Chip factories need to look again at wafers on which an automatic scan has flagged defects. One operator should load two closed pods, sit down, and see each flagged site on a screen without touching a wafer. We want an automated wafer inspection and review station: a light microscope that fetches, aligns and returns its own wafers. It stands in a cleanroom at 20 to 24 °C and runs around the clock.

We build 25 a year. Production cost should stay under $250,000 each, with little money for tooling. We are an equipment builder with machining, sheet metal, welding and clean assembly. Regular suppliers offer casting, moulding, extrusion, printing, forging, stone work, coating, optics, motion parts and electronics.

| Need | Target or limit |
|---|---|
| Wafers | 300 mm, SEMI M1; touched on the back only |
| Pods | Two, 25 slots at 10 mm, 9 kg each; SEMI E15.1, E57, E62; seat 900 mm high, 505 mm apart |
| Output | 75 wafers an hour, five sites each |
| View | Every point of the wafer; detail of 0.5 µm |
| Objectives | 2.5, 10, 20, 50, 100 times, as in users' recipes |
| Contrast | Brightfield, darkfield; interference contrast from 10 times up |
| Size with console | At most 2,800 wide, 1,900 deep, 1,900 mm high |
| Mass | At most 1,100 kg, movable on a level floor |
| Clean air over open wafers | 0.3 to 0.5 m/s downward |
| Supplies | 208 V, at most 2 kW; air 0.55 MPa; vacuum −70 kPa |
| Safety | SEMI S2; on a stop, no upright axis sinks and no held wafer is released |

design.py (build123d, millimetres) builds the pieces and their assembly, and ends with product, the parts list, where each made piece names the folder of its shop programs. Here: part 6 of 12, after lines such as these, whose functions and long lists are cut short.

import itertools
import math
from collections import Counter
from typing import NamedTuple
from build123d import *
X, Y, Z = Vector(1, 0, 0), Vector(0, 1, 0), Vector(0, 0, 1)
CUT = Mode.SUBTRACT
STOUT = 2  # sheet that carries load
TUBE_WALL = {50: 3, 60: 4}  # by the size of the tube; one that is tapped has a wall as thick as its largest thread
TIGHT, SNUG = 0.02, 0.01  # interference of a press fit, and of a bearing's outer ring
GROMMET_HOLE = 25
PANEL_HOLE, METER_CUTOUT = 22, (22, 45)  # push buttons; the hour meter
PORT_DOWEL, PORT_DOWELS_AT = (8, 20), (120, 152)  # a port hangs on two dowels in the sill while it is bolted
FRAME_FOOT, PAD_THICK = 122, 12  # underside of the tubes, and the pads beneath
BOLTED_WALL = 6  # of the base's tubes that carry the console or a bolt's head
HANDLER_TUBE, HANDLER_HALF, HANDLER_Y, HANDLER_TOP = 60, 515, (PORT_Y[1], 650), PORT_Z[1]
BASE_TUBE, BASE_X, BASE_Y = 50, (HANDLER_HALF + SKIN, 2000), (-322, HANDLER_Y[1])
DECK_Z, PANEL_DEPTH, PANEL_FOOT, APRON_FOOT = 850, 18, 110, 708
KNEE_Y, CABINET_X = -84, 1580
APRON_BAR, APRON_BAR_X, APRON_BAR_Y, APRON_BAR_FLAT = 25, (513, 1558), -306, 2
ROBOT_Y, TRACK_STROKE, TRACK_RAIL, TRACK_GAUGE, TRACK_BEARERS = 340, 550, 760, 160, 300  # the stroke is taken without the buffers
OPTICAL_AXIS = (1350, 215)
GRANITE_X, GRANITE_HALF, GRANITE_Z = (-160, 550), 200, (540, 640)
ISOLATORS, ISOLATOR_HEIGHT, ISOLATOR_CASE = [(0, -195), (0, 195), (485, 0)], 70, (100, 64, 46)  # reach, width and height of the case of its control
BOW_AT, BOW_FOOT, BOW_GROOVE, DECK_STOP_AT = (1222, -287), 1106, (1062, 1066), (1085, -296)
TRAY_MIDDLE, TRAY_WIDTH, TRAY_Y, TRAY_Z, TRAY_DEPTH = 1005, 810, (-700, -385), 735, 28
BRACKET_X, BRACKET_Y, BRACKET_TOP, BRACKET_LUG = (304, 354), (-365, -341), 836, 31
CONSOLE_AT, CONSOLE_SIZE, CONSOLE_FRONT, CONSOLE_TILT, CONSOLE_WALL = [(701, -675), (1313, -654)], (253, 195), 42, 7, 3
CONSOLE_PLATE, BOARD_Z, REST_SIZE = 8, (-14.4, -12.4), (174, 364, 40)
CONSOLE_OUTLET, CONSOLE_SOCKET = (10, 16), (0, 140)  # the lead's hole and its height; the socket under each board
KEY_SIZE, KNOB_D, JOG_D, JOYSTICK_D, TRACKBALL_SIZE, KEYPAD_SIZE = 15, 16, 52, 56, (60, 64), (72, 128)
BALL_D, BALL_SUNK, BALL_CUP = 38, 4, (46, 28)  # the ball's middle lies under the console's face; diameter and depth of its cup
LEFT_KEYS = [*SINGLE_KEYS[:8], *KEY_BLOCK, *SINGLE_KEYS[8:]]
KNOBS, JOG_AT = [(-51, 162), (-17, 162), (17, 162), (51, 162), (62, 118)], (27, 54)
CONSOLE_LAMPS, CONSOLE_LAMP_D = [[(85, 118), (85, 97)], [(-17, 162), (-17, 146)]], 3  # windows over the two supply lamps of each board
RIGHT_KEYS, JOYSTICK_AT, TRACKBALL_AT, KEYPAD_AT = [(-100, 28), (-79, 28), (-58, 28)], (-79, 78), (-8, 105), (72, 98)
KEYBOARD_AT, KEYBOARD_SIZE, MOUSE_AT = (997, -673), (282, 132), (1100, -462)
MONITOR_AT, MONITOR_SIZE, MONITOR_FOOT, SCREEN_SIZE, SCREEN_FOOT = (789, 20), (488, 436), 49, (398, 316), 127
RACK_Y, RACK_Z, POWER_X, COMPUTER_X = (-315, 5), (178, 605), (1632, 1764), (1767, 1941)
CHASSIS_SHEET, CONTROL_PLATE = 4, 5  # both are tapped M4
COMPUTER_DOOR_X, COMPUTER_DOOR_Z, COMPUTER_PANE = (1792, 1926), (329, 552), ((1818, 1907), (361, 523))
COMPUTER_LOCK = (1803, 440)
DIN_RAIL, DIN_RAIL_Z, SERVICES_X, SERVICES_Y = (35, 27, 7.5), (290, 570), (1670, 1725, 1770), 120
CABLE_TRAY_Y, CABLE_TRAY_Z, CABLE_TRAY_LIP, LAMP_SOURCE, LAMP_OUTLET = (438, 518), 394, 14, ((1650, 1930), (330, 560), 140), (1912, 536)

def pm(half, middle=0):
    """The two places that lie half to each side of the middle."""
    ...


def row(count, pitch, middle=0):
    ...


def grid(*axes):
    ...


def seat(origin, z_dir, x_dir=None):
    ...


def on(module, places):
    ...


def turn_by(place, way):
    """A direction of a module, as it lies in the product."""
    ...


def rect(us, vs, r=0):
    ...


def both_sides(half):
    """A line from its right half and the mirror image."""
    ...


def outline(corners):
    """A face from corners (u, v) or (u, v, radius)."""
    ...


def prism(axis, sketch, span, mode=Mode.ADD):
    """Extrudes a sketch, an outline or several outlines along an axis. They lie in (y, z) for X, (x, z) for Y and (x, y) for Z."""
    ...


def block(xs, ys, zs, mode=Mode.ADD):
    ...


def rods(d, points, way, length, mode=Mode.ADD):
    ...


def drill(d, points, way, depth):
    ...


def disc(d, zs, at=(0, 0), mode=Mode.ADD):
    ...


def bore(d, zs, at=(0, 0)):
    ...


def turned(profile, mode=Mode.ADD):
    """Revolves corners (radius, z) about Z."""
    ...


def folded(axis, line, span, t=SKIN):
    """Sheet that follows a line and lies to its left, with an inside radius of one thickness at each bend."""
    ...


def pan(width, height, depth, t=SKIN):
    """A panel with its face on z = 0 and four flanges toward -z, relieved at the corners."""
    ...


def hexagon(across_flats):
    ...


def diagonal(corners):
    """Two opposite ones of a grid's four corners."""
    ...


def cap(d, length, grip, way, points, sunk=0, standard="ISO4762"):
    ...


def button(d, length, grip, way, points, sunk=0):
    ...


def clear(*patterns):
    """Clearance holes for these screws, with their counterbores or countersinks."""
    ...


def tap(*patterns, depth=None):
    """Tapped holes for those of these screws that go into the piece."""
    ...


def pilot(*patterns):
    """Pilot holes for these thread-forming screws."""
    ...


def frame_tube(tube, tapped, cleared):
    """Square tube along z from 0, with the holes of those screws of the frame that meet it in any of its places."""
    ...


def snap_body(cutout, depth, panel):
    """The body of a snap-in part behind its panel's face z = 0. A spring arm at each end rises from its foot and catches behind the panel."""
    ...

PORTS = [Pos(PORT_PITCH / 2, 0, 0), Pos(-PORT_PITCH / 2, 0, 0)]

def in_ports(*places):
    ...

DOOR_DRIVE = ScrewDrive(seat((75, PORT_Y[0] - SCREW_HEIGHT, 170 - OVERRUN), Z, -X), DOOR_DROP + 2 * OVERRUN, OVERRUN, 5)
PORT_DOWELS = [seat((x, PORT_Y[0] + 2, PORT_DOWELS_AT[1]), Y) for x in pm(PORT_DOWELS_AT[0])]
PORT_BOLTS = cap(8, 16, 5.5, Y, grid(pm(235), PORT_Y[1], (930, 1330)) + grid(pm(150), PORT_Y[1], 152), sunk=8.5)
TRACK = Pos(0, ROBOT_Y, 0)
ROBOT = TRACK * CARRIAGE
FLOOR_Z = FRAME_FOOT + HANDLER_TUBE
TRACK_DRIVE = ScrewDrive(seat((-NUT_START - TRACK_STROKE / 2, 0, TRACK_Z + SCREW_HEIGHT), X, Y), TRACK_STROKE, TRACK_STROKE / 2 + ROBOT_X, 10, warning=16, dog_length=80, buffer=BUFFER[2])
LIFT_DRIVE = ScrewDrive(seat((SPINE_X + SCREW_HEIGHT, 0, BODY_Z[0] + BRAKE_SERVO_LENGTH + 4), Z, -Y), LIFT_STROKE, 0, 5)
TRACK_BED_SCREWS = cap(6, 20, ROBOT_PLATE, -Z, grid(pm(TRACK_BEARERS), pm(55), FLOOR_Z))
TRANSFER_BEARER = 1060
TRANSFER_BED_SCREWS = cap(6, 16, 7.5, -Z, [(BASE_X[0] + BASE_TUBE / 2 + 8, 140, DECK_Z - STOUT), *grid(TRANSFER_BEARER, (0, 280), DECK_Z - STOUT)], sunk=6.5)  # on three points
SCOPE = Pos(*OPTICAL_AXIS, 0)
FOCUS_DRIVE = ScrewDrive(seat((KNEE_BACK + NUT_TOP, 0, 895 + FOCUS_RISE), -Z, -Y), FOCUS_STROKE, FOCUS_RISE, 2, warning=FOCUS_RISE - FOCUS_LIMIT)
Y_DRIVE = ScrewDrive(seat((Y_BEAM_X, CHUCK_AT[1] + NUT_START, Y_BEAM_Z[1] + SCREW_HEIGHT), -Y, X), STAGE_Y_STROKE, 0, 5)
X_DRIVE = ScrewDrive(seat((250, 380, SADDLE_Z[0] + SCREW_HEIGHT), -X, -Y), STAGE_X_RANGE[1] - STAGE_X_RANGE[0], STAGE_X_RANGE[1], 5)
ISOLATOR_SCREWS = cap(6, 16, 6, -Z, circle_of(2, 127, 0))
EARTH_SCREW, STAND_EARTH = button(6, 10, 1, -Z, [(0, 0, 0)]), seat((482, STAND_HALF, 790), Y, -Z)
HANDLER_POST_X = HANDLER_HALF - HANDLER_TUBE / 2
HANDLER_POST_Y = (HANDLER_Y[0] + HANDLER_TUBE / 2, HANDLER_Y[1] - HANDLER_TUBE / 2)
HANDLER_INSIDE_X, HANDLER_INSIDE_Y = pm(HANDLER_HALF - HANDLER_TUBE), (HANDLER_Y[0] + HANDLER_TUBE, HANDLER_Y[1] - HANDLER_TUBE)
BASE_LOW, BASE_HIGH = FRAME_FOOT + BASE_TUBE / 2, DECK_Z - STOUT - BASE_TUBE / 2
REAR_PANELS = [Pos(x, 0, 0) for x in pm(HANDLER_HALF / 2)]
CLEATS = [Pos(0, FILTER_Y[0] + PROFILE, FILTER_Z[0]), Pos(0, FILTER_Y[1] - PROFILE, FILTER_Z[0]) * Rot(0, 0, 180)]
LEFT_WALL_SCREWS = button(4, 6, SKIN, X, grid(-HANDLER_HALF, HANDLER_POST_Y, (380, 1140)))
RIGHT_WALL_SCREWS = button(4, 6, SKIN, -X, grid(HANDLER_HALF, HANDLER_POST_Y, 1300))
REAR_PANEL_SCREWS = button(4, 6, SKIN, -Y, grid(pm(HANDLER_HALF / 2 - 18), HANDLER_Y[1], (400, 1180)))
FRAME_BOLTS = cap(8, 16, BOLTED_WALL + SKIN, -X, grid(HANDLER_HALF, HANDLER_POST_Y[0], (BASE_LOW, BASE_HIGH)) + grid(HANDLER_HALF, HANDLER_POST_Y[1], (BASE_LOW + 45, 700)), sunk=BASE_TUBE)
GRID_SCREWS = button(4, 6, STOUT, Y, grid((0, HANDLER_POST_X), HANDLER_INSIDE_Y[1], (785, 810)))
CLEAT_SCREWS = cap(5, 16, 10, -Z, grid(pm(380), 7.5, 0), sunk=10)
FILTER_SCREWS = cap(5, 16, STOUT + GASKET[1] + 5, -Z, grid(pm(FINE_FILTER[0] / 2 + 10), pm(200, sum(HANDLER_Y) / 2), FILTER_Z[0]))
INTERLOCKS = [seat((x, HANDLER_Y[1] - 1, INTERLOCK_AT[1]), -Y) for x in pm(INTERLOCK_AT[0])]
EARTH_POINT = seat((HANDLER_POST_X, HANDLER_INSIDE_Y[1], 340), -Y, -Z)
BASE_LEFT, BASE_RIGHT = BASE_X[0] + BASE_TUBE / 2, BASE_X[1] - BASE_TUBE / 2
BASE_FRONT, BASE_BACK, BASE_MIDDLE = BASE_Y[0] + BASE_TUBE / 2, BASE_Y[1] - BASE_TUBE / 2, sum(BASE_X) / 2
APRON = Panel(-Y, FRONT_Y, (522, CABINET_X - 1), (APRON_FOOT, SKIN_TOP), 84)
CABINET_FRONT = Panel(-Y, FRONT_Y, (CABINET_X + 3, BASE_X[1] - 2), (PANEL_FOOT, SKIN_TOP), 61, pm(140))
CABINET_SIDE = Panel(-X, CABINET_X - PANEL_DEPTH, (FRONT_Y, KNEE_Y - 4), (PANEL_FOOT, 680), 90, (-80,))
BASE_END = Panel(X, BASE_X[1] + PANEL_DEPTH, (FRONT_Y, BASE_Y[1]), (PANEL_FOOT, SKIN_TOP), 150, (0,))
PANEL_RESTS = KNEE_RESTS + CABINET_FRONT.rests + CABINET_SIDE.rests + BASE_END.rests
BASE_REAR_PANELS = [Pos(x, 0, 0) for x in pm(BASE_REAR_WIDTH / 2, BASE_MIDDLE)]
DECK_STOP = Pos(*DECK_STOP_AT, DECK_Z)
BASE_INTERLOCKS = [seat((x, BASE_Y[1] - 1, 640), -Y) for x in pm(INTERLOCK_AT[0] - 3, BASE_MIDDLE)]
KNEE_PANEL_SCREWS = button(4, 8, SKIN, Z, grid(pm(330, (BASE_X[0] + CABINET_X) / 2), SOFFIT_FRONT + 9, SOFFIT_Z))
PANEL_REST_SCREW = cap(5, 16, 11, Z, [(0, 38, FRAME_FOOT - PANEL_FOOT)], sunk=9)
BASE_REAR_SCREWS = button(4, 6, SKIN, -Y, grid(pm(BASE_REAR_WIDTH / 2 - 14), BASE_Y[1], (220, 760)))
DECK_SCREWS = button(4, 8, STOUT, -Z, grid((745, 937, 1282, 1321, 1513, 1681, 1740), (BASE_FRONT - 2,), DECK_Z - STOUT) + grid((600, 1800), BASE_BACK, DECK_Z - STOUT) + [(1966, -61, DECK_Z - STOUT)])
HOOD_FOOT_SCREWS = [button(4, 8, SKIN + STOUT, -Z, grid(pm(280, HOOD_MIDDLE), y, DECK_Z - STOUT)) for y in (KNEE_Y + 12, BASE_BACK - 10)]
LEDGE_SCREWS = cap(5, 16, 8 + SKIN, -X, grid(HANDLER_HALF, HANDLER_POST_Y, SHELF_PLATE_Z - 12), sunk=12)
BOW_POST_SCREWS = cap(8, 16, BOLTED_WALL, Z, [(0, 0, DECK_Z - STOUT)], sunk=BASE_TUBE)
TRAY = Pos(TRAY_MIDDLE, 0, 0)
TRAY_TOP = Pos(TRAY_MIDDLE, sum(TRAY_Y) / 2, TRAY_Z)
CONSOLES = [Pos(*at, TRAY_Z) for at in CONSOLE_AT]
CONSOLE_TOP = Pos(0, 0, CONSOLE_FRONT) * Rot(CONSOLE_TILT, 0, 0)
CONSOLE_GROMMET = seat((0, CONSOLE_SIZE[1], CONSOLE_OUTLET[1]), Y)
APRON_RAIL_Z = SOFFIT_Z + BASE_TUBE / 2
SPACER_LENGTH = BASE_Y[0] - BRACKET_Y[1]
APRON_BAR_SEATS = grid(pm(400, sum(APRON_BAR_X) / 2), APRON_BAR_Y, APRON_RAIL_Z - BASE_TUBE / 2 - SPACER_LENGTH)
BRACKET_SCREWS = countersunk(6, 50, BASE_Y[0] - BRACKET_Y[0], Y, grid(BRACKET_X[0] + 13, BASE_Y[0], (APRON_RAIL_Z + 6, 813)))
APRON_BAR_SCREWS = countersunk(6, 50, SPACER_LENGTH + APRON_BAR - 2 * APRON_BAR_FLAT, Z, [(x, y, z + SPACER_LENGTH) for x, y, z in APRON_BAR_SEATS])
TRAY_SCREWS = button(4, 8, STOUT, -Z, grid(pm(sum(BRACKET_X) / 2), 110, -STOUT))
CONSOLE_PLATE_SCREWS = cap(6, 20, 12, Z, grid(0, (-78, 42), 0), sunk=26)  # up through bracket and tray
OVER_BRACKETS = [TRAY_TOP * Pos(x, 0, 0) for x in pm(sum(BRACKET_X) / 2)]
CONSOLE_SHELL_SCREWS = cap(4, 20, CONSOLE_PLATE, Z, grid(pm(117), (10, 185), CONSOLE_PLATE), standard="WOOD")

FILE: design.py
REST_SCREWS = cap(4, 20, CONSOLE_PLATE, Z, grid(0, (-60, -290), CONSOLE_PLATE), standard="WOOD")
BOARD_SCREWS = cap(3, 8, BOARD_Z[1] - BOARD_Z[0], Z, [(u, v, BOARD_Z[1]) for u, v in [(-104, 45), (104, 22), (-45, 80), *grid(pm(104), 172)]], standard="TAPPING")
ENCODER_LUGS, ENCODER_LUG_HOLE = 11.2, 2.2  # EC11 encoders


def tongue(play=0):
    return [(30 + play, -315 - play, 20), (62 + play, -100), (62 + play, CONSOLE_WALL + 0.5)]


def make_right_tray_bracket():
    with BuildPart() as bracket:
        (front, back), under, rim = BRACKET_Y, TRAY_Z - STOUT, TRAY_Z - TRAY_DEPTH - 1
        side = [(back, BRACKET_TOP), (front, BRACKET_TOP, 2), (front, rim, 8), (TRAY_Y[1] - 12, rim, 8), (TRAY_Y[1] - 12, under), (TRAY_Y[0] + 25, under)]
        prism(X, side + [(TRAY_Y[0] + 25, under - 16), (TRAY_Y[1] - 30, rim - 16), (back, rim - 16)], BRACKET_X)
        block((BRACKET_X[1], BRACKET_X[1] + BRACKET_LUG), (front + 8, back), (BRACKET_TOP - 46, BRACKET_TOP))
        drill(6, [(BRACKET_X[1] + 16, front + 8, BRACKET_TOP - 28)], Y, 10)
        drill(12, [(sum(BRACKET_X) / 2 + 8, sum(BRACKET_Y) / 2, BRACKET_TOP)], -Z, 4)
        clear(BRACKET_SCREWS, CONSOLE_PLATE_SCREWS.at(TRAY.inverse() * OVER_BRACKETS[1]))
        tap(TRAY_SCREWS.at(TRAY.inverse() * TRAY_TOP))
    return bracket.part


def make_left_tray_bracket():
    with BuildPart() as bracket:
        mirror(make_right_tray_bracket(), Plane.YZ)
    return bracket.part


def make_bracket_spacer():
    with BuildPart() as spacer:
        turned(rect((4.25, 8), (0, SPACER_LENGTH)))
    return spacer.part


def make_apron_bar():
    """Guards the knees from the apron's edge; the consoles' leads lie over it."""
    with BuildPart() as bar:
        (left, right), top = APRON_BAR_X, APRON_BAR_SEATS[0][2] + APRON_BAR_FLAT
        rods(APRON_BAR, [(left, APRON_BAR_Y, top - APRON_BAR / 2)], X, right - left)
        flats = [rect(pm(10, x), pm(APRON_BAR_FLAT, z)) for x, _, _ in APRON_BAR_SEATS for z in (top - APRON_BAR, top)]
        prism(Y, flats, pm(APRON_BAR, APRON_BAR_Y), CUT)
        clear(APRON_BAR_SCREWS)
    return bar.part


def make_tray():
    with BuildPart() as tray:
        pan(TRAY_WIDTH, TRAY_Y[1] - TRAY_Y[0], TRAY_DEPTH, t=STOUT)
        prism(Z, [rect(pm(18, x), pm(3, y)) for x in row(9, 42) for y in row(19, 14)], (-STOUT, 0), CUT)
        clear(TRAY_SCREWS, CONSOLE_PLATE_SCREWS.at(*on(TRAY_TOP.inverse(), OVER_BRACKETS)))
    return tray.part


def make_console_plate():
    """The console's floor; its tongue carries the arm rest."""
    with BuildPart() as plate:
        inset = CONSOLE_WALL + 0.5
        prism(Z, both_sides(tongue() + [(CONSOLE_SIZE[0] / 2 - inset, inset, 3), (CONSOLE_SIZE[0] / 2 - inset, CONSOLE_SIZE[1] - inset, 3)]), (0, CONSOLE_PLATE))
        clear(CONSOLE_SHELL_SCREWS, REST_SCREWS)
        tap(CONSOLE_PLATE_SCREWS.at(*[console.inverse() * at for console, at in zip(CONSOLES, OVER_BRACKETS)]))  # for either side
    return plate.part


def console_wedge(inset):
    with BuildPart() as wedge:
        prism(Z, rect(pm(CONSOLE_SIZE[0] / 2 - inset), (inset, CONSOLE_SIZE[1] - inset), 6 - inset), (0.3, 80))
        split(bisect_by=Plane(CONSOLE_TOP * Pos(0, 0, -inset)), keep=Keep.BOTTOM)
        fillet(wedge.faces().sort_by(Axis.Z)[-1].edges(), 5 - inset)
    return wedge.part


def console_shell(squares, rounds):
    """A desk-shaped shell, open below, with bosses for its floor and board, and openings for (size, places)."""
    add(console_wedge(0))
    add(console_wedge(CONSOLE_WALL), mode=CUT)
    for p, _ in CONSOLE_SHELL_SCREWS.spots:
        disc(15, (CONSOLE_PLATE, CONSOLE_FRONT + p.Y * math.tan(math.radians(CONSOLE_TILT)) - 2), (p.X, p.Y))
    with BuildPart(mode=Mode.PRIVATE) as openings:
        prism(Z, [rect(pm(w / 2 + 0.4, u), pm(h / 2 + 0.4, v), 1) for (w, h), spots in squares for u, v in spots], (-CONSOLE_WALL - 1, 1))
        for d, spots in rounds:
            rods(d + 0.8, [(*at, 1) for at in spots], -Z, CONSOLE_WALL + 2)
    add(CONSOLE_TOP * openings.part, mode=CUT)
    rods(8, [p for p, _ in BOARD_SCREWS.at(CONSOLE_TOP).spots], turn_by(CONSOLE_TOP, Z), -BOARD_Z[1] - 1)
    drill(CONSOLE_OUTLET[0], [CONSOLE_GROMMET.position], -Y, CONSOLE_WALL)
    prism(Z, both_sides(tongue(0.4)), (0, CONSOLE_PLATE + 0.2), CUT)
    pilot(CONSOLE_SHELL_SCREWS, BOARD_SCREWS.at(CONSOLE_TOP))


def make_button_console():
    with BuildPart() as shell:
        console_shell([((KEY_SIZE, KEY_SIZE), LEFT_KEYS)], [(KNOB_D, KNOBS), (JOG_D, [JOG_AT]), (CONSOLE_LAMP_D, CONSOLE_LAMPS[0])])
    return shell.part


def make_joystick_console():
    with BuildPart() as shell:
        console_shell([((KEY_SIZE, KEY_SIZE), RIGHT_KEYS), (TRACKBALL_SIZE, [TRACKBALL_AT]), (KEYPAD_SIZE, [KEYPAD_AT])], [(JOYSTICK_D, [JOYSTICK_AT]), (CONSOLE_LAMP_D, CONSOLE_LAMPS[1])])
    return shell.part


def console_board(d, spots):
    """A console's bare board, with the holes for its screws and further ones of that diameter."""
    thick = BOARD_Z[1] - BOARD_Z[0]
    block(pm(109), (17, 177), (0, thick))
    drill(3.2, [(p.X, p.Y, 0) for p, _ in BOARD_SCREWS.spots], Z, thick)
    drill(d, [(*at, 0) for at in spots], Z, thick)


def make_button_board():
    with BuildPart() as board:
        console_board(ENCODER_LUG_HOLE, [(x, v) for x, y in (*KNOBS, JOG_AT) for v in pm(ENCODER_LUGS / 2, y)])
    return board.part


def make_joystick_board():
    with BuildPart() as board:
        console_board(BALL_CUP[0] + 1, [TRACKBALL_AT])
    return board.part


def make_serial_plug():
    """A nine-pin D plug in its hood; the lead enters at z = 0."""
    with BuildPart() as plug:
        prism(X, both_sides([(7, 0, 2), (7, 8, 4), (16, 22, 4), (16, 38, 1)]), pm(7.5))
        prism(Z, [(-4, -8.5, 2), (4, -7, 2), (4, 7, 2), (-4, 8.5, 2)], (38, 44))
        rods(3, grid(0, pm(12.5), 38), Z, 5)
        bore(5, (0, 12))
    return plug.part


def make_round_plug():
    """A six-pin mini-DIN plug; the lead enters at z = 0."""
    with BuildPart() as plug:
        turned([(0, 0), (3, 0), (4, 14), (6.5, 20, 4), (6.5, 46, 1), (4.5, 46), (4.5, 54), (4, 54), (4, 48), (0, 48)])
    return plug.part


def make_console_key():
    with BuildPart() as key:
        prism(Z, rect(pm(KEY_SIZE / 2), pm(KEY_SIZE / 2), 1.5), (BOARD_Z[1], 6))
        chamfer(key.edges().group_by(Axis.Z)[-1], 1)
    return key.part


def make_key_block(spots):
    """Keys on a common base."""
    with BuildPart() as keys:
        add([Pos(*at) * make_console_key() for at in spots])
        block(*[(min(span) - KEY_SIZE / 2, max(span) + KEY_SIZE / 2) for span in zip(*spots)], (BOARD_Z[1], BOARD_Z[1] + 6))
    return keys.part

def make_console_knob():
    with BuildPart() as knob:
        turned([(0, BOARD_Z[1]), (KNOB_D / 2, BOARD_Z[1]), (KNOB_D / 2, 2), (KNOB_D / 2 - 1, 17, 1.5), (0, 17)])
    return knob.part


def make_jog_dial():
    with BuildPart() as dial:
        turned([(0, BOARD_Z[1]), (JOG_D / 2, BOARD_Z[1]), (JOG_D / 2, 5, 2), (18, 5), (17, 2), (15, 2), (14, 7, 1), (0, 6)])
    return dial.part


def make_joystick_case():
    with BuildPart() as case:
        turned([(0, BOARD_Z[1]), (JOYSTICK_D / 2, BOARD_Z[1]), (JOYSTICK_D / 2, 3, 1), (16, 7, 6), (9, 6), (4, 2), (0, 2)])
        Sphere(8.05, mode=CUT)
    return case.part


def make_joystick_lever():
    with BuildPart() as lever:
        Sphere(8)
        turned([(0, 0), (2.5, 0), (2.5, 18), (4, 22), (5.5, 48, 4), (0, 48)])
    return lever.part


def make_trackball_bezel():
    """Its shoulder stands on the board; the cup with the ball's bearings and sensor hangs through it."""
    with BuildPart() as bezel:
        r, floor = BALL_D / 2, -BALL_SUNK - BALL_D / 2
        prism(Z, rect(pm(TRACKBALL_SIZE[0] / 2), pm(TRACKBALL_SIZE[1] / 2), 3), (BOARD_Z[1], 3))
        disc(BALL_CUP[0], (-BALL_CUP[1], BOARD_Z[1]))
        turned([(0, floor), (r / 2, floor), (r + 0.3, floor + r / 2), (r + 0.3, 0), (r - 1.1, 3), (0, 3)], CUT)
    return bezel.part


def make_trackball():
    with BuildPart() as ball:
        with Locations((0, 0, -BALL_SUNK)):
            Sphere(BALL_D / 2)
    return ball.part


def make_keypad():
    with BuildPart() as pad:
        prism(Z, rect(pm(KEYPAD_SIZE[0] / 2), pm(KEYPAD_SIZE[1] / 2), 2), (BOARD_Z[1], 0))
        prism(Z, [rect(pm(7.5, u), pm(9, v)) for u in row(4, 17) for v in row(6, 20.5)], (0, 2))
    return pad.part


def make_arm_rest():
    with BuildPart() as rest:
        width, length, height = REST_SIZE
        with BuildSketch() as plan:
            Ellipse(length, width / 2, rotation=90)
        prism(Z, plan.sketch, (0.3, height))
        fillet(rest.edges().group_by(Axis.Z)[-1], 12)
        split(bisect_by=Plane.XZ.offset(0.3))
        with BuildSketch(Plane.XY.offset(height + 139), mode=Mode.PRIVATE) as hollow:
            with Locations((0, -length / 2)):
                Ellipse(360, 150, rotation=90)
            split(bisect_by=Plane.YZ)
        revolve(hollow.sketch, Axis((0, 0, height + 139), Y), mode=CUT)
        prism(Z, both_sides(tongue(0.4)), (0, CONSOLE_PLATE), CUT)
        cells = [((-48, -5), 80), ((-138, -72), 74), ((-208, -142), 65), ((-278, -212), 50)]  # hollow between ribs
        prism(Z, [rect(xs, ys, 5) for ys, half in cells for xs in ((-half, -2), (2, half))], (0, height - 15), CUT)
        pilot(REST_SCREWS)
    return rest.part


def make_keyboard():
    with BuildPart() as keyboard:
        (width, depth), pitch = KEYBOARD_SIZE, 17.8
        prism(Z, rect(pm(width / 2), (0, depth), 5), (0, 14))
        fillet(keyboard.edges().group_by(Axis.Z)[-1], 2)
        rows = [[1] * 4 + [5] + [1] * 6, [2] + [1] * 13, [1.75] + [1] * 10 + [2.25, 1], [1.5] + [1] * 11 + [1.5, 1], [1] * 12 + [2, 1], [1] * 15]
        keys = [(end - w - 7.5, end - 7.5, y) for widths, y in zip(rows, row(6, 19, depth / 2)) for w, end in zip(widths, itertools.accumulate(widths))]
        prism(Z, [rect((a * pitch + 1.5, b * pitch - 1.5), pm(7.5, y)) for a, b, y in keys], (14, 19))
    return keyboard.part


def make_mouse():
    with BuildPart() as mouse:
        rows = [(0, 0, 80, 42), (10, 0, 79, 42), (24, -8, 66, 37), (38, -20, 46, 28), (48, -30, 22, 15)]  # height, middle, half length, half width
        loft([Pos(x, 0, z) * Face(Wire([Edge.make_ellipse(a, b)])) for z, x, a, b in rows])
        bore(38, (30, 60), (-42, 0))
        add(Pos(-42, 0, 37.5) * Solid.make_sphere(18.5, angle1=-90))
    return mouse.part


def make_monitor_stand():
    with BuildPart() as stand:
        with BuildSketch() as plan:
            with BuildLine():
                ThreePointArc((-150, 32), (0, 2), (150, 32))
                Polyline((150, 32), (135, 250), (-135, 250), (-150, 32))
            make_face()
        prism(Z, plan.sketch, (0, 32))
        with BuildSketch(mode=Mode.PRIVATE) as crown:
            with BuildLine():
                ThreePointArc((-152, 14), (0, 28), (152, 14))
                Polyline((152, 14), (152, 40), (-152, 40), (-152, 14))
            make_face()
        prism(Y, crown.sketch, (0, 260), CUT)
        prism(Z, rect(pm(73), (85, 150), 12), (10, 300))
    return stand.part


def make_monitor():
    with BuildPart() as monitor:
        width, height = MONITOR_SIZE
        prism(Y, rect(pm(width / 2), (MONITOR_FOOT, MONITOR_FOOT + height), 8), (0, 48))
        fillet(monitor.edges().group_by(Axis.Y)[0], 4)
        prism(Y, rect(pm(190), (MONITOR_FOOT + 50, MONITOR_FOOT + height - 50), 30), (48, 85))
        xs, zs = pm(SCREEN_SIZE[0] / 2), (SCREEN_FOOT, SCREEN_FOOT + SCREEN_SIZE[1])
        loft([Plane.XZ * outline(rect(pm(xs[1] + 7), (zs[0] - 7, zs[1] + 7))), Plane.XZ.offset(-6) * outline(rect(xs, zs))], mode=CUT)
        block(xs, (6, 9), zs, CUT)
        rods(11, grid((96, 157, 174), 0, 74), -Y, 1.5)
        rods(6, [(112, 0, 74), (141, 0, 74), (126.5, 0, 81), (126.5, 0, 67)], -Y, 1.5)
        add(make_monitor_stand())
    return monitor.part


def make_screen():
    with BuildPart() as screen:
        block(pm(SCREEN_SIZE[0] / 2), (6, 9), (SCREEN_FOOT, SCREEN_FOOT + SCREEN_SIZE[1]))
    return screen.part


# ======================================================================================================================
# Power unit, computer and controls
# ======================================================================================================================
POWER_FACE, POWER_MIDDLE = RACK_Y[0] - STOUT, sum(POWER_X) / 2
CONTROL_Y = 405  # the mounting plate


def on_power_front(x, z):
    return seat((x, POWER_FACE, z), -Y, X)


def on_control_plate(x, z):
    return seat((x, CONTROL_Y + CONTROL_PLATE, z), Y, -X)


STOP_BUTTONS = [DECK_STOP, on_power_front(POWER_MIDDLE, 463)]
POWER_BUTTONS = [on_power_front(x, 538) for x in (1670, 1711)]
POWER_LAMP, BREAKER, GAUGE = on_power_front(1739, 538), on_power_front(POWER_MIDDLE + 2, 353), on_power_front(POWER_MIDDLE, 274)
BREAKER_POLES, BREAKER_PIVOT, BREAKER_THROW = 18, 2, 58
COMPUTER_HINGE = (COMPUTER_DOOR_X[1] - 3, RACK_Y[0] + 3)
SERVO_DRIVE, CONTROLLER, SUPPLY, VALVE_ISLAND = (70, 170, 140), (110, 170, 90), (60, 125, 120), (190, 90, 60)  # width, height, depth
GUARD_RELAY, DUMP_VALVE = (90, 110, 80), 36  # the dump valve's width on the island's inlet
VALVES, VALVE_PITCH = 16, 10.5
RAIL_SEAT = seat((POWER_MIDDLE, RACK_Y[1] - CHASSIS_SHEET, sum(DIN_RAIL_Z) / 2), -Y, Z)
# On the rail, from below: place along it, and width, height and depth
RAIL_UNITS = {"Terminal row": (-85, (56, 50, 45)), "Line filter": (-25, (50, 90, 75)), "Contactor": (24, (45, 78, 86)), "Safety relay": (59.5, (22.5, 99, 110)), "Branch fuses": (96, (48, 80, 70))}
BRANCHES = {"drives": 6.3, "lamp": 3.15, "fans": 2, "supply": 3.15, "computer": 4, "monitor": 1}  # amperes; the first three lie behind the contactor
CHASSIS_OUTLETS = [seat((x, RACK_Y[1], RACK_Z[0] + 60), Y) for x in pm(30, POWER_MIDDLE)]
MAINS_GLAND, *BULKHEADS = [seat((x, SERVICES_Y, FRAME_FOOT + BASE_TUBE), -Z) for x in SERVICES_X]  # the supplies come up from the floor
BASE_EARTH = Pos(SERVICES_X[0] - 15, 75, RACK_Z[0]) * Rot(0, 0, -90)
REGULATOR = on_control_plate(930, 300)


def unit_screws(size):
    return button(4, 8, 3, -Z, grid(0, pm(size[1] / 2 + 7), 0))


POWER_CHASSIS_SCREWS = button(4, 8, CHASSIS_SHEET, -Z, [(POWER_MIDDLE - 45, -240, RACK_Z[0]), (POWER_MIDDLE + 45, -30, RACK_Z[0])])
POWER_FRONT_SCREWS = button(4, 6, STOUT, Y, grid(pm(35, POWER_MIDDLE), RACK_Y[0], (RACK_Z[0] + 16, RACK_Z[1] - 16)))
BREAKER_SCREWS = button(3, 8, STOUT, -Z, diagonal(grid(pm(20), pm(33), -STOUT)))
COMPUTER_SCREWS = button(4, 8, 3, -Z, grid(pm(60, sum(COMPUTER_X) / 2), RACK_Y[1] + 10, RACK_Z[0]))
LAMP_SOURCE_SCREWS = button(4, 8, 3, -Z, grid(1790, (320, 570), RACK_Z[0]))
CONTROL_PLATE_SCREWS = button(4, 12, CONTROL_PLATE, -Y, grid((BASE_LEFT, TRANSFER_BEARER), CONTROL_Y, (230, 740)))
DIN_RAIL_SCREWS = button(4, 6, 1, -Z, grid(pm(128), 0, 0))
REGULATOR_SCREWS = button(4, 8, 3, -Z, grid(pm(14), 32, 0))


def make_power_chassis():
    with BuildPart() as chassis:
        (front, back), (low, high) = RACK_Y, RACK_Z
        folded(X, [(front, low + 28), (front, low), (back, low), (back, high), (front, high), (front, high - 28)], POWER_X, CHASSIS_SHEET)
        drill(GROMMET_HOLE, [at.position for at in CHASSIS_OUTLETS], -Y, CHASSIS_SHEET)
        clear(POWER_CHASSIS_SCREWS)
        tap(POWER_FRONT_SCREWS, DIN_RAIL_SCREWS.at(RAIL_SEAT))
    return chassis.part


def make_din_rail():
    """Top-hat rail TH 35-7.5 of EN 60715."""
    with BuildPart() as rail:
        (width, foot, height), ends = DIN_RAIL, pm((DIN_RAIL_Z[1] - DIN_RAIL_Z[0]) / 2)
        prism(X, both_sides([(foot / 2, 0), (foot / 2, height - 1), (width / 2, height - 1), (width / 2, height), (foot / 2 - 1, height), (foot / 2 - 1, 1)]), ends)
        clear(DIN_RAIL_SCREWS)
    return rail.part


def make_rail_unit(name):
    """Its foot clips behind the rail's lips; its terminals lie on both shoulders."""
    with BuildPart() as case:
        (along, (width, height, depth)), (lips, _, top) = RAIL_UNITS[name], DIN_RAIL
        foot = [(lips / 2, top), (lips / 2, top - 1), (lips / 2 - 1.5, top - 1), (lips / 2 - 1.5, 3)]
        prism(X, both_sides([*foot, (height / 2, 3), (height / 2, depth - 16), (height / 2 - 14, depth - 16), (height / 2 - 14, depth)]), pm(width / 2, along))
        drill(5, grid(row(int(width // 7), 7, along), pm(height / 2 - 7), depth - 16), -Z, 4)
    return case.part


def make_mains_gland():
    """Screws toward -z into the floor; its cap nut grips the cord."""
    with BuildPart() as gland:
        turned([(0, -9), (10, -9), (10, 20), (11, 20), (11, 27, 4), (0, 27)])
        prism(Z, hexagon(24), (0, 5))
        prism(Z, hexagon(24), (10, 20))
        bore(11, (-9, 27))
    return gland.part


def make_bulkhead_union():
    with BuildPart() as union:
        turned([(0, -24), (6.5, -24), (6.5, -20), (8, -20), (8, 10), (6.5, 10), (6.5, 14), (0, 14)])
        prism(Z, hexagon(19), (0, 6))
        bore(8, (-24, 14))
    return union.part


def make_filter_regulator():
    """Lies against the plate, held by its bracket, with its knob above, its bowl below and its gauge in front."""
    with BuildPart() as regulator:
        block(pm(21), (-20, 40), (0, REGULATOR_SCREWS.grip))
        prism(Y, rect(pm(20), (0, 54), 4), pm(20))
        rods(20, [(0, 20, 32)], Y, 45)
        rods(36, [(0, -20, 32)], -Y, 65)
        disc(36, (54, 70))
        clear(REGULATOR_SCREWS)
    return regulator.part


def make_power_front():
    with BuildPart() as front:
        block(POWER_X, (POWER_FACE, RACK_Y[0]), RACK_Z)
        drill(PANEL_HOLE + 0.3, [at.position for at in [STOP_BUTTONS[1], *POWER_BUTTONS]], Y, STOUT)
        extrude(GAUGE * outline(rect(*[pm(size / 2) for size in METER_CUTOUT], 3)), STOUT, dir=Y, mode=CUT)
        drill(10, [POWER_LAMP.position], Y, STOUT)
        block(pm(23, BREAKER.position.X), (POWER_FACE, RACK_Y[0]), pm(27.5, BREAKER.position.Z), CUT)
        clear(POWER_FRONT_SCREWS, BREAKER_SCREWS.at(BREAKER))
    return front.part


def make_power_trim():
    with BuildPart() as trim:
        prism(Z, rect(pm(6), pm((RACK_Z[1] - RACK_Z[0]) / 2), 1), (0, STOUT))
    return trim.part


def make_stop_button():
    with BuildPart() as head:
        r = PANEL_HOLE / 2
        turned([(0, -14), (r, -14), (r, 1.5), (15, 1.5), (15, 14), (12, 14), (12, 22), (18.5, 24), (18.5, 40, 5), (0, 42)])
    return head.part


def make_contact_block():
    with BuildPart() as contact:
        turned([(0, -38), (14, -38), (14, -10), (15, -10), (15, -STOUT), (PANEL_HOLE / 2, -STOUT), (PANEL_HOLE / 2, -16), (0, -16)])
    return contact.part


def make_deck_stop_plate():
    with BuildPart() as plate:
        prism(Z, rect(pm(39), (-23, 36), 2), (0, 1.5))
        bore(PANEL_HOLE + 0.1, (0, 1.5))
    return plate.part


def make_stop_guard():
    with BuildPart() as guard:
        turned(rect((22, 24), (1.5, 56)))
    return guard.part


def make_stop_disc():
    with BuildPart() as plate:
        turned(rect((PANEL_HOLE / 2 + 0.05, 31), (0, 1.5)))
    return plate.part


def round_head(d, height):
    turned([(0, 0), (d / 2, 0), (d / 2, height, 1.5), (d / 2 - 3, height), (d / 2 - 3, height - 2), (0, height - 2)])


def make_push_button():
    with BuildPart() as head:
        round_head(30, 12)
        disc(PANEL_HOLE, (-14, 0))
    return head.part


def make_hour_meter():
    with BuildPart() as meter:
        snap_body(METER_CUTOUT, 38, STOUT)
        round_head(56, 8)
    return meter.part


def make_power_lamp():
    with BuildPart() as lamp:
        turned([(0, -10), (4.9, -10), (4.9, 0), (6.5, 0), (6.5, 5, 3), (0, 5)])
    return lamp.part


def make_breaker():
    with BuildPart() as breaker:
        block(pm(41), pm(38), (-62, -STOUT))
        block(pm(22.5), pm(27), (-STOUT, 7))
        drill(16.1, grid(0, row(3, BREAKER_POLES, -5.05), BREAKER_PIVOT), Y, 10.1)
        tap(BREAKER_SCREWS)
    return breaker.part


def make_breaker_toggle():
    with BuildPart() as toggle:
        rods(16, grid(0, row(3, BREAKER_POLES, -5), 0), Y, 10)
        prism(Z, [rect(pm(3), pm(5, v)) for v in row(3, BREAKER_POLES)], (0, 12))
        block(pm(4), pm(25), (12, 19))
    return toggle.part


def make_computer():
    with BuildPart() as case:
        (left, right), (low, high), front = COMPUTER_DOOR_X, COMPUTER_DOOR_Z, RACK_Y[0]
        block(COMPUTER_X, RACK_Y, RACK_Z)
        block(COMPUTER_X, (RACK_Y[1], RACK_Y[1] + 20), (RACK_Z[0], RACK_Z[0] + COMPUTER_SCREWS.grip))
        block((left - 1, right + 0.3), (front, front + 6.02), (low - 0.1, high + 0.1), CUT)
        bore(3.1, (low - 6, high + 6), COMPUTER_HINGE)
        prism(Y, [rect((left + 12, right - 12), pm(1.5, z)) for z in row(12, 10, 258)], (front, front + 3), CUT)
        prism(Y, [rect(pm(19, x), pm(73, (low + high) / 2), 1) for x in pm(22, sum(COMPUTER_PANE[0]) / 2)], (front, front + 8), CUT)  # drive bays
        clear(COMPUTER_SCREWS)
    return case.part


def make_computer_door():
    with BuildPart() as door:
        (left, right), (low, high), front = COMPUTER_DOOR_X, COMPUTER_DOOR_Z, RACK_Y[0]
        prism(Z, [(left, front), (right, front, 3), (right, front + 6, 3), (left, front + 6)], COMPUTER_DOOR_Z)
        disc(3, (low - 5, high + 5), COMPUTER_HINGE)
        prism(Y, rect(*COMPUTER_PANE), (front, front + 4), CUT)
        x, z = COMPUTER_LOCK
        rods(18, [(x, front, z)], -Y, 5)
        block(pm(4, x), (front - 5, front - 2), pm(0.8, z), CUT)
    return door.part


def make_computer_pane():
    with BuildPart() as pane:
        prism(Y, rect(*COMPUTER_PANE), (RACK_Y[0] + 2, RACK_Y[0] + 4))
    return pane.part


def make_lamp_source():
    """Its fan blows out at the back, beside the lamp's door; the air enters by the slots at its left."""
    with BuildPart() as source:
        (left, right), (front, back), height = LAMP_SOURCE
        foot, middle, top = RACK_Z[0], RACK_Z[0] + height / 2, RACK_Z[0] + height
        prism(Y, rect((left, right), (foot, top), 4), (front, back))
        block((left + 10, right - 10), (front - 20, back + 20), (foot, foot + LAMP_SOURCE_SCREWS.grip))
        for d in (104, 80, 56):
            drill(d, [(left + 70, back, middle)], -Y, 4)
            rods(d - 16, [(left + 70, back, middle)], -Y, 4)
        prism(Y, rect((right - 125, right - 15), pm(50, middle), 4), (back, back + 2))
        rods(14, grid(right - 70, back, pm(38, middle)), Y, 12)
        prism(X, [rect(pm(3, y), pm(45, middle)) for y in row(12, 15, (front + back) / 2)], (left, left + 3), CUT)
        disc(20, (top, top + 15), LAMP_OUTLET)
        clear(LAMP_SOURCE_SCREWS)
    return source.part


def make_control_plate():
    with BuildPart() as plate:
        block((BASE_X[0] + 4, TRANSFER_BEARER + 22), (CONTROL_Y, CONTROL_Y + CONTROL_PLATE), (200, 770))
        clear(CONTROL_PLATE_SCREWS)
        tap(REGULATOR_SCREWS.at(REGULATOR), *[unit_screws(size).at(*places) for size, places in CONTROL_UNITS.items()])
    return plate.part


CONTROL_UNITS = {
    SERVO_DRIVE: [on_control_plate(x, 650) for x in row(3, 90, 710)],
    CONTROLLER: [on_control_plate(940, 650)],
    SUPPLY: [on_control_plate(615, 450)],
    VALVE_ISLAND: [on_control_plate(700, 280)],
    GUARD_RELAY: [on_control_plate(845, 460)],
}


def control_unit(size):
    """A case on its mounting plate, with three rows of terminals on its face."""
    width, height, depth = size
    prism(Z, rect(pm(width / 2), pm(height / 2), 2), (0, depth))
    prism(Z, rect(pm(width / 2 - 5), pm(height / 2 + 14), 2), (0, 3))
    prism(Z, [rect(pm(width / 2 - 12), pm(6, v)) for v in row(3, height / 3.5)], (depth, depth + 8))
    clear(unit_screws(size))


def make_servo_drive():
    with BuildPart() as drive:
        width, height, depth = SERVO_DRIVE
        control_unit(SERVO_DRIVE)
        prism(Y, [rect((width / 2 - 18, width / 2), pm(3, z)) for z in row(10, 9, depth / 2 - 10)], pm(height / 2), CUT)  # heat sink
        block(pm(14), pm(5, height / 2 - 14), (depth - 1, depth), CUT)  # display
    return drive.part


def make_vented_unit(size):
    with BuildPart() as case:
        width, height, depth = size
        control_unit(size)
        for end in pm(height / 2):
            prism(Y, [rect(pm(width / 2 - 8), pm(2, z)) for z in row(depth // 12, 9, depth / 2)], pm(3, end), CUT)
    return case.part


def make_valve_island():
    with BuildPart() as island:
        width, height, depth = VALVE_ISLAND
        control_unit(VALVE_ISLAND)
        prism(Z, rect((-width / 2 - DUMP_VALVE, 2 - width / 2), pm(35), 2), (0, 50))
        rods(16, [(-(width + DUMP_VALVE) / 2, -35, 30)], -Y, 20)  # the silencer of the dump valve's exhaust
        for end in pm(height / 2):
            prism(Z, [rect(pm(0.5, x), pm(11, end)) for x in row(VALVES + 1, VALVE_PITCH)], (22, depth), CUT)
        drill(4, grid(row(VALVES, VALVE_PITCH), height / 2 - 6, depth), -Z, 2)  # hand overrides
    return island.part


# ======================================================================================================================
# ======================================================================================================================


class Tubes(NamedTuple):
    size: float
    wall: float
    length: float
    places: list
    holes: tuple = ()  # (diameter, point, way, depth), besides those of the screws

    @property
    def radius(self):
        return self.wall + TUBE_WALL[self.size] / 2


def tubes(size, axis, span, spots, *holes, wall=None):
    """Like tubes along an axis; spots are their other two coordinates."""
    k = [X, Y, Z].index(axis)
    return Tubes(size, wall or TUBE_WALL[size], span[1] - span[0], [seat((*at[:k], span[0], *at[k:]), axis, Y if k == 0 else X) for at in spots], holes)


def interlock_holes(places):
    """Tapped in the post's inner wall, and clear in its outer one."""
    return [(d, at.position - Y * 25, way, 40) for at in places for d, way in ((13, Y), (12, -Y))]


HANDLER_RAILS_Z = (FRAME_FOOT + HANDLER_TUBE / 2, HANDLER_TOP - HANDLER_TUBE / 2)
HANDLER_FULL, HANDLER_BETWEEN = (FRAME_FOOT, HANDLER_TOP), (FLOOR_Z, HANDLER_TOP - HANDLER_TUBE)
BASE_FULL, BASE_BETWEEN = (FRAME_FOOT, DECK_Z - STOUT), (FRAME_FOOT + BASE_TUBE, DECK_Z - STOUT - BASE_TUBE)
INSIDE_X, INSIDE_Y = (BASE_X[0] + BASE_TUBE, BASE_X[1] - BASE_TUBE), (BASE_Y[0] + BASE_TUBE, BASE_Y[1] - BASE_TUBE)
KNEE_RAIL_Y, CABINET_POST_X, CROSS_SPAN = KNEE_Y + BASE_TUBE / 2, CABINET_X + BASE_TUBE / 2, (KNEE_Y + BASE_TUBE, INSIDE_Y[1])
LEGS = [(OPTICAL_AXIS[0] + x, OPTICAL_AXIS[1] + y) for x, y in ISOLATORS]
LEG_TOP = GRANITE_Z[0] - ISOLATOR_HEIGHT - PAD_THICK
CASTOR_RAIL_X, FOOT_RAIL_X, TRAY_RAIL_X = 828, 963, 1180
FEET = [Pos(x, y, 0) for x, y in grid(pm(HANDLER_POST_X), (130, 540)) + grid(FOOT_RAIL_X, 0) + grid(TRAY_RAIL_X, (0, 560)) + grid(BASE_RIGHT, (-245, 560))]
CASTORS = [Pos(x, y, 0) for x, y in grid(-TRACK_BEARERS, (170, 520)) + grid(CASTOR_RAIL_X, (-15, 540)) + grid(LEGS[2][0], (-130, 540))]  # the frames roll bolted together
CASTOR_SWIVEL, CASTOR_TRAIL, WHEEL_D, TREAD, FOOT_BOSS = -50, 26, 80, (2, 32), 30  # each of the twin wheels, from the middle
CASTOR_TOP, CASTOR_STEM, CASTOR_PITCH = FRAME_FOOT - 20, 20, 2.5

DOWEL_HOLES = [(PORT_DOWEL[0] - SNUG, at.position, Y, PORT_DOWEL[1] + 1) for at in in_ports(*PORT_DOWELS)]
HANDLER_FRAME = {
    "Handler front sill": tubes(HANDLER_TUBE, X, HANDLER_INSIDE_X, [(HANDLER_POST_Y[0], HANDLER_RAILS_Z[0])], *DOWEL_HOLES, wall=PORT_BOLTS.d),
    "Track bearer": tubes(HANDLER_TUBE, Y, HANDLER_INSIDE_Y, grid(pm(TRACK_BEARERS), HANDLER_RAILS_Z[0]), wall=TRACK_BED_SCREWS.d),
    "Handler rear sill": tubes(HANDLER_TUBE, X, HANDLER_INSIDE_X, [(HANDLER_POST_Y[1], HANDLER_RAILS_Z[0])]),
    "Front left post": tubes(HANDLER_TUBE, Z, HANDLER_FULL, [(-HANDLER_POST_X, HANDLER_POST_Y[0])], wall=PORT_BOLTS.d),
    "Front right post": tubes(HANDLER_TUBE, Z, HANDLER_FULL, [(HANDLER_POST_X, HANDLER_POST_Y[0])], wall=PORT_BOLTS.d),
    "Rear left post": tubes(HANDLER_TUBE, Z, HANDLER_FULL, [(-HANDLER_POST_X, HANDLER_POST_Y[1])]),
    "Rear right post": tubes(HANDLER_TUBE, Z, HANDLER_FULL, [(HANDLER_POST_X, HANDLER_POST_Y[1])], wall=FRAME_BOLTS.d),
    "Front middle post": tubes(HANDLER_TUBE, Z, HANDLER_BETWEEN, [(0, HANDLER_POST_Y[0])], wall=PORT_BOLTS.d),
    "Rear middle post": tubes(HANDLER_TUBE, Z, HANDLER_BETWEEN, [(0, HANDLER_POST_Y[1])], *interlock_holes(INTERLOCKS)),
    "Handler side sill": tubes(HANDLER_TUBE, Y, HANDLER_INSIDE_Y, grid(pm(HANDLER_POST_X), HANDLER_RAILS_Z[0])),
    "Left middle post": tubes(HANDLER_TUBE, Z, HANDLER_BETWEEN, [(-HANDLER_POST_X, 220)]),
    "Handler side header": Tubes(HANDLER_TUBE, FILTER_SCREWS.d, HANDLER_INSIDE_Y[1] - HANDLER_INSIDE_Y[0], [seat((-side * HANDLER_POST_X, y, HANDLER_RAILS_Z[1]), Y * side, X * side) for side, y in zip((1, -1), HANDLER_INSIDE_Y)]),
    "Handler header": tubes(HANDLER_TUBE, X, HANDLER_INSIDE_X, grid(HANDLER_POST_Y, HANDLER_RAILS_Z[1]), wall=CLEAT_SCREWS.d),
}
BASE_FRAME = {
    "Base rear rail": tubes(BASE_TUBE, X, INSIDE_X, grid(BASE_BACK, (BASE_LOW, BASE_HIGH)), wall=DECK_SCREWS.d),
    "Cross sill": tubes(BASE_TUBE, Y, CROSS_SPAN, grid((CASTOR_RAIL_X, FOOT_RAIL_X, TRANSFER_BEARER, TRAY_RAIL_X, LEGS[0][0]), BASE_LOW)),
    "Base left post": tubes(BASE_TUBE, Z, BASE_FULL, [(BASE_LEFT, BASE_BACK)], wall=BOLTED_WALL),
    "Cabinet rail": tubes(BASE_TUBE, Y, INSIDE_Y, grid((CABINET_POST_X, LEGS[2][0], BASE_RIGHT), BASE_LOW) + [(BASE_RIGHT, BASE_HIGH)], wall=PANEL_REST_SCREW.d),
    "Base cross rail": tubes(BASE_TUBE, Y, CROSS_SPAN, grid(BASE_LEFT, (BASE_LOW, BASE_HIGH)) + [(TRANSFER_BEARER, BASE_HIGH)], wall=BOLTED_WALL),
    "Base post": tubes(BASE_TUBE, Z, BASE_FULL, grid((BASE_LEFT, CABINET_X - BASE_TUBE / 2), KNEE_RAIL_Y) + [(BASE_RIGHT, BASE_BACK)], wall=BASE_REAR_SCREWS.d),
    "Knee rail": tubes(BASE_TUBE, X, (INSIDE_X[0], CABINET_X - BASE_TUBE), grid(KNEE_RAIL_Y, (BASE_LOW, BASE_HIGH)), wall=PANEL_REST_SCREW.d),
    "Cabinet post": tubes(BASE_TUBE, Z, BASE_FULL, grid((CABINET_POST_X, BASE_RIGHT), BASE_FRONT)),
    "Cabinet front rail": tubes(BASE_TUBE, X, (CABINET_X + BASE_TUBE, INSIDE_X[1]), grid(BASE_FRONT, (BASE_LOW, BASE_HIGH)), wall=PANEL_REST_SCREW.d),
    "Base middle post": tubes(BASE_TUBE, Z, BASE_BETWEEN, [(BASE_MIDDLE, BASE_BACK)], *interlock_holes(BASE_INTERLOCKS), wall=BASE_REAR_SCREWS.d),
    "Control post": tubes(BASE_TUBE, Z, BASE_BETWEEN, grid((BASE_LEFT, TRANSFER_BEARER), CONTROL_Y - BASE_TUBE / 2), wall=CONTROL_PLATE_SCREWS.d),
    "Isolator leg": tubes(BASE_TUBE, Z, (BASE_BETWEEN[0], LEG_TOP), LEGS),
    "Cabinet side rail": tubes(BASE_TUBE, Y, (INSIDE_Y[0], CROSS_SPAN[0]), [(CABINET_POST_X, CABINET_SIDE.zs[1] - BASE_TUBE / 2)], wall=CABINET_SIDE.screws.d),
    "Apron bearer": tubes(BASE_TUBE, Y, (INSIDE_Y[0], KNEE_Y), grid(BASE_LEFT, (APRON_RAIL_Z, BASE_HIGH))),
    "Apron rail": tubes(BASE_TUBE, X, (BASE_X[0], CABINET_X), [(BASE_FRONT, APRON_RAIL_Z)], (15, (*BOW_AT, APRON_FOOT), Z, 60), wall=BOLTED_WALL),
    "Apron header": tubes(BASE_TUBE, X, (BASE_X[0], CABINET_X), [(BASE_FRONT, BASE_HIGH)], (32, (*DECK_STOP_AT, DECK_Z), -Z, 60), wall=BOLTED_WALL),
}
FRAME_TUBES = {**HANDLER_FRAME, **BASE_FRAME}
FRAME_SCREWS = [
    PORT_BOLTS.at(*PORTS), LEFT_WALL_SCREWS, RIGHT_WALL_SCREWS, REAR_PANEL_SCREWS.at(*REAR_PANELS), FRAME_BOLTS, GRID_SCREWS, LEDGE_SCREWS, EARTH_SCREW.at(EARTH_POINT),
    CLEAT_SCREWS.at(*CLEATS), FILTER_SCREWS, TRACK_BED_SCREWS.at(TRACK), KNEE_PANEL_SCREWS, BASE_REAR_SCREWS.at(*BASE_REAR_PANELS), DECK_SCREWS,
    TRANSFER_BED_SCREWS, BRACKET_SCREWS.mirrored(X).at(TRAY), CONTROL_PLATE_SCREWS, APRON_BAR_SCREWS, PANEL_REST_SCREW.at(*PANEL_RESTS),
    *[p.screws.at(p.place) for p in (APRON, CABINET_FRONT, CABINET_SIDE, BASE_END)], *HOOD_FOOT_SCREWS,
]


def make_frame_tube(name):
    with BuildPart() as tube:
        *_, places, holes = FRAME_TUBES[name]
        frame_tube(FRAME_TUBES[name], FRAME_SCREWS, [FRAME_BOLTS, BOW_POST_SCREWS.at(Pos(*BOW_AT, 0))])
        for d, point, way, depth in holes:
            drill(d, [(places[0].inverse() * Pos(point)).position], turn_by(places[0].inverse(), way), depth)
    return tube.part


def make_cabinet_floor():
    with BuildPart() as floor:
        zs = (BASE_BETWEEN[0], RACK_Z[0])
        block((CABINET_X + BASE_TUBE + 1, INSIDE_X[1] - 1), (BASE_Y[0] + 6, BASE_Y[1] - 20), zs)
        prism(Z, rect(pm(32, LEGS[2][0]), pm(32, LEGS[2][1]), 6), zs, CUT)
        for d, x in zip((20, 16, 16), SERVICES_X):
            bore(d, zs, (x, SERVICES_Y))
        tap(POWER_CHASSIS_SCREWS, COMPUTER_SCREWS, LAMP_SOURCE_SCREWS, EARTH_SCREW.at(BASE_EARTH))
    return floor.part


def make_cable_tray():
    """A bridge from sill to sill behind the granite, with slots for cable ties."""
    with BuildPart() as tray:
        (front, back), left, right, foot, relief = CABLE_TRAY_Y, TRAY_RAIL_X, BASE_RIGHT, BASE_BETWEEN[0], 2 * STOUT + 0.5
        under, lip = CABLE_TRAY_Z - STOUT, CABLE_TRAY_Z + CABLE_TRAY_LIP
        folded(Y, [(right, foot), (right, CABLE_TRAY_Z), (left, CABLE_TRAY_Z), (left, foot)], (front + relief, back - relief), STOUT)
        folded(X, [(front, lip), (front, under), (back, under), (back, lip)], (left + relief, right - relief), STOUT)
        prism(Z, [rect(pm(4, x), pm(9, y), 3) for x in row(9, 85, (left + right) / 2) for y in pm(16, (front + back) / 2)], (under, CABLE_TRAY_Z), CUT)
    return tray.part


def make_isolator_pad():
    with BuildPart() as pad:
        prism(Z, rect(pm(58), pm(58), 6), (-PAD_THICK, 0))
        tap(ISOLATOR_SCREWS, depth=PAD_THICK)
    return pad.part

def make_castor_pad():
    with BuildPart() as pad:
        turned(rect((CASTOR_STEM / 2, 19), (CASTOR_TOP, FRAME_FOOT)))
    return pad.part


def make_foot_boss():
    with BuildPart() as boss:
        turned(rect((8, 17), (FRAME_FOOT - FOOT_BOSS, FRAME_FOOT)))
    return boss.part


def make_foot():
    """With its spanner hexagon, and its lock nut drawn up against the boss."""
    with BuildPart() as foot:
        turned([(0, 0), (38, 0), (38, 8, 2), (18, 24, 4), (0, 24)])
        disc(16, (24, FRAME_FOOT - 6))
        prism(Z, hexagon(22), (28, 42))
        prism(Z, hexagon(24), (FRAME_FOOT - FOOT_BOSS - 8, FRAME_FOOT - FOOT_BOSS))
    return foot.part


def make_castor_fork():
    with BuildPart() as fork:
        top, axle, inside = CASTOR_TOP, WHEEL_D / 2 + 2, TREAD[1] + 2
        with BuildPart(mode=Mode.PRIVATE) as yoke:
            prism(Y, [(-32, top - 12), (32, top - 12), (CASTOR_TRAIL + 15, axle - 13, 10), (CASTOR_TRAIL - 12, axle - 13, 10)], pm(inside + 4))
            block(pm(80), pm(inside), (0, top - 16), CUT)
            rods(12, [(CASTOR_TRAIL, -inside, axle)], Y, 2 * inside)
            for side in (1, -1):
                prism(Y, [(CASTOR_TRAIL + u, axle + v) for u, v in hexagon(13)], (side * (inside + 4), side * (inside + 10)))
        add(Rot(0, 0, CASTOR_SWIVEL) * yoke.part)
        disc(72, (top - 13, top))
        disc(CASTOR_STEM, (top, FRAME_FOOT - 1))
    return fork.part


def make_castor_wheel():
    """Both wheels on their sleeve."""
    with BuildPart() as wheel:
        (inner, outer), r = TREAD, WHEEL_D / 2
        one = [(12, inner), (r, inner, 5), (r, outer, 5), (r - 9, outer), (r - 11, outer - 3), (14, outer - 3), (12, outer + 2), (6, outer + 2)]
        turned([*one, *[(c[0], -c[1], *c[2:]) for c in reversed(one)]])
    return wheel.part


# ======================================================================================================================
# The product
# ======================================================================================================================
# Ball screw axes: joint, the body that it runs on, name and number of its screw and nut, its servo, the drive
SCREW_AXES = [
    ("door lift 1", "frame", "Door", 1, "Brake servo", 1, DOOR_DRIVE.within(PORTS[0])),
    ("door lift 2", "frame", "Door", 2, "Brake servo", 2, DOOR_DRIVE.within(PORTS[1])),
    ("robot lift", "track", "Lift", 1, "Brake servo", 3, LIFT_DRIVE.within(ROBOT)),
    ("focus", "frame", "Focus", 1, "Brake servo", 4, FOCUS_DRIVE.within(SCOPE)),
    ("track", "frame", "Track", 1, "Servo", 1, TRACK_DRIVE.within(TRACK)),
    ("stage y", "focus", "Y", 1, "Servo", 2, Y_DRIVE.within(SCOPE)),
    ("stage x", "stage y", "X", 1, "Servo", 3, X_DRIVE.within(SCOPE)),
]
DRIVES = [axis[-1] for axis in SCREW_AXES]
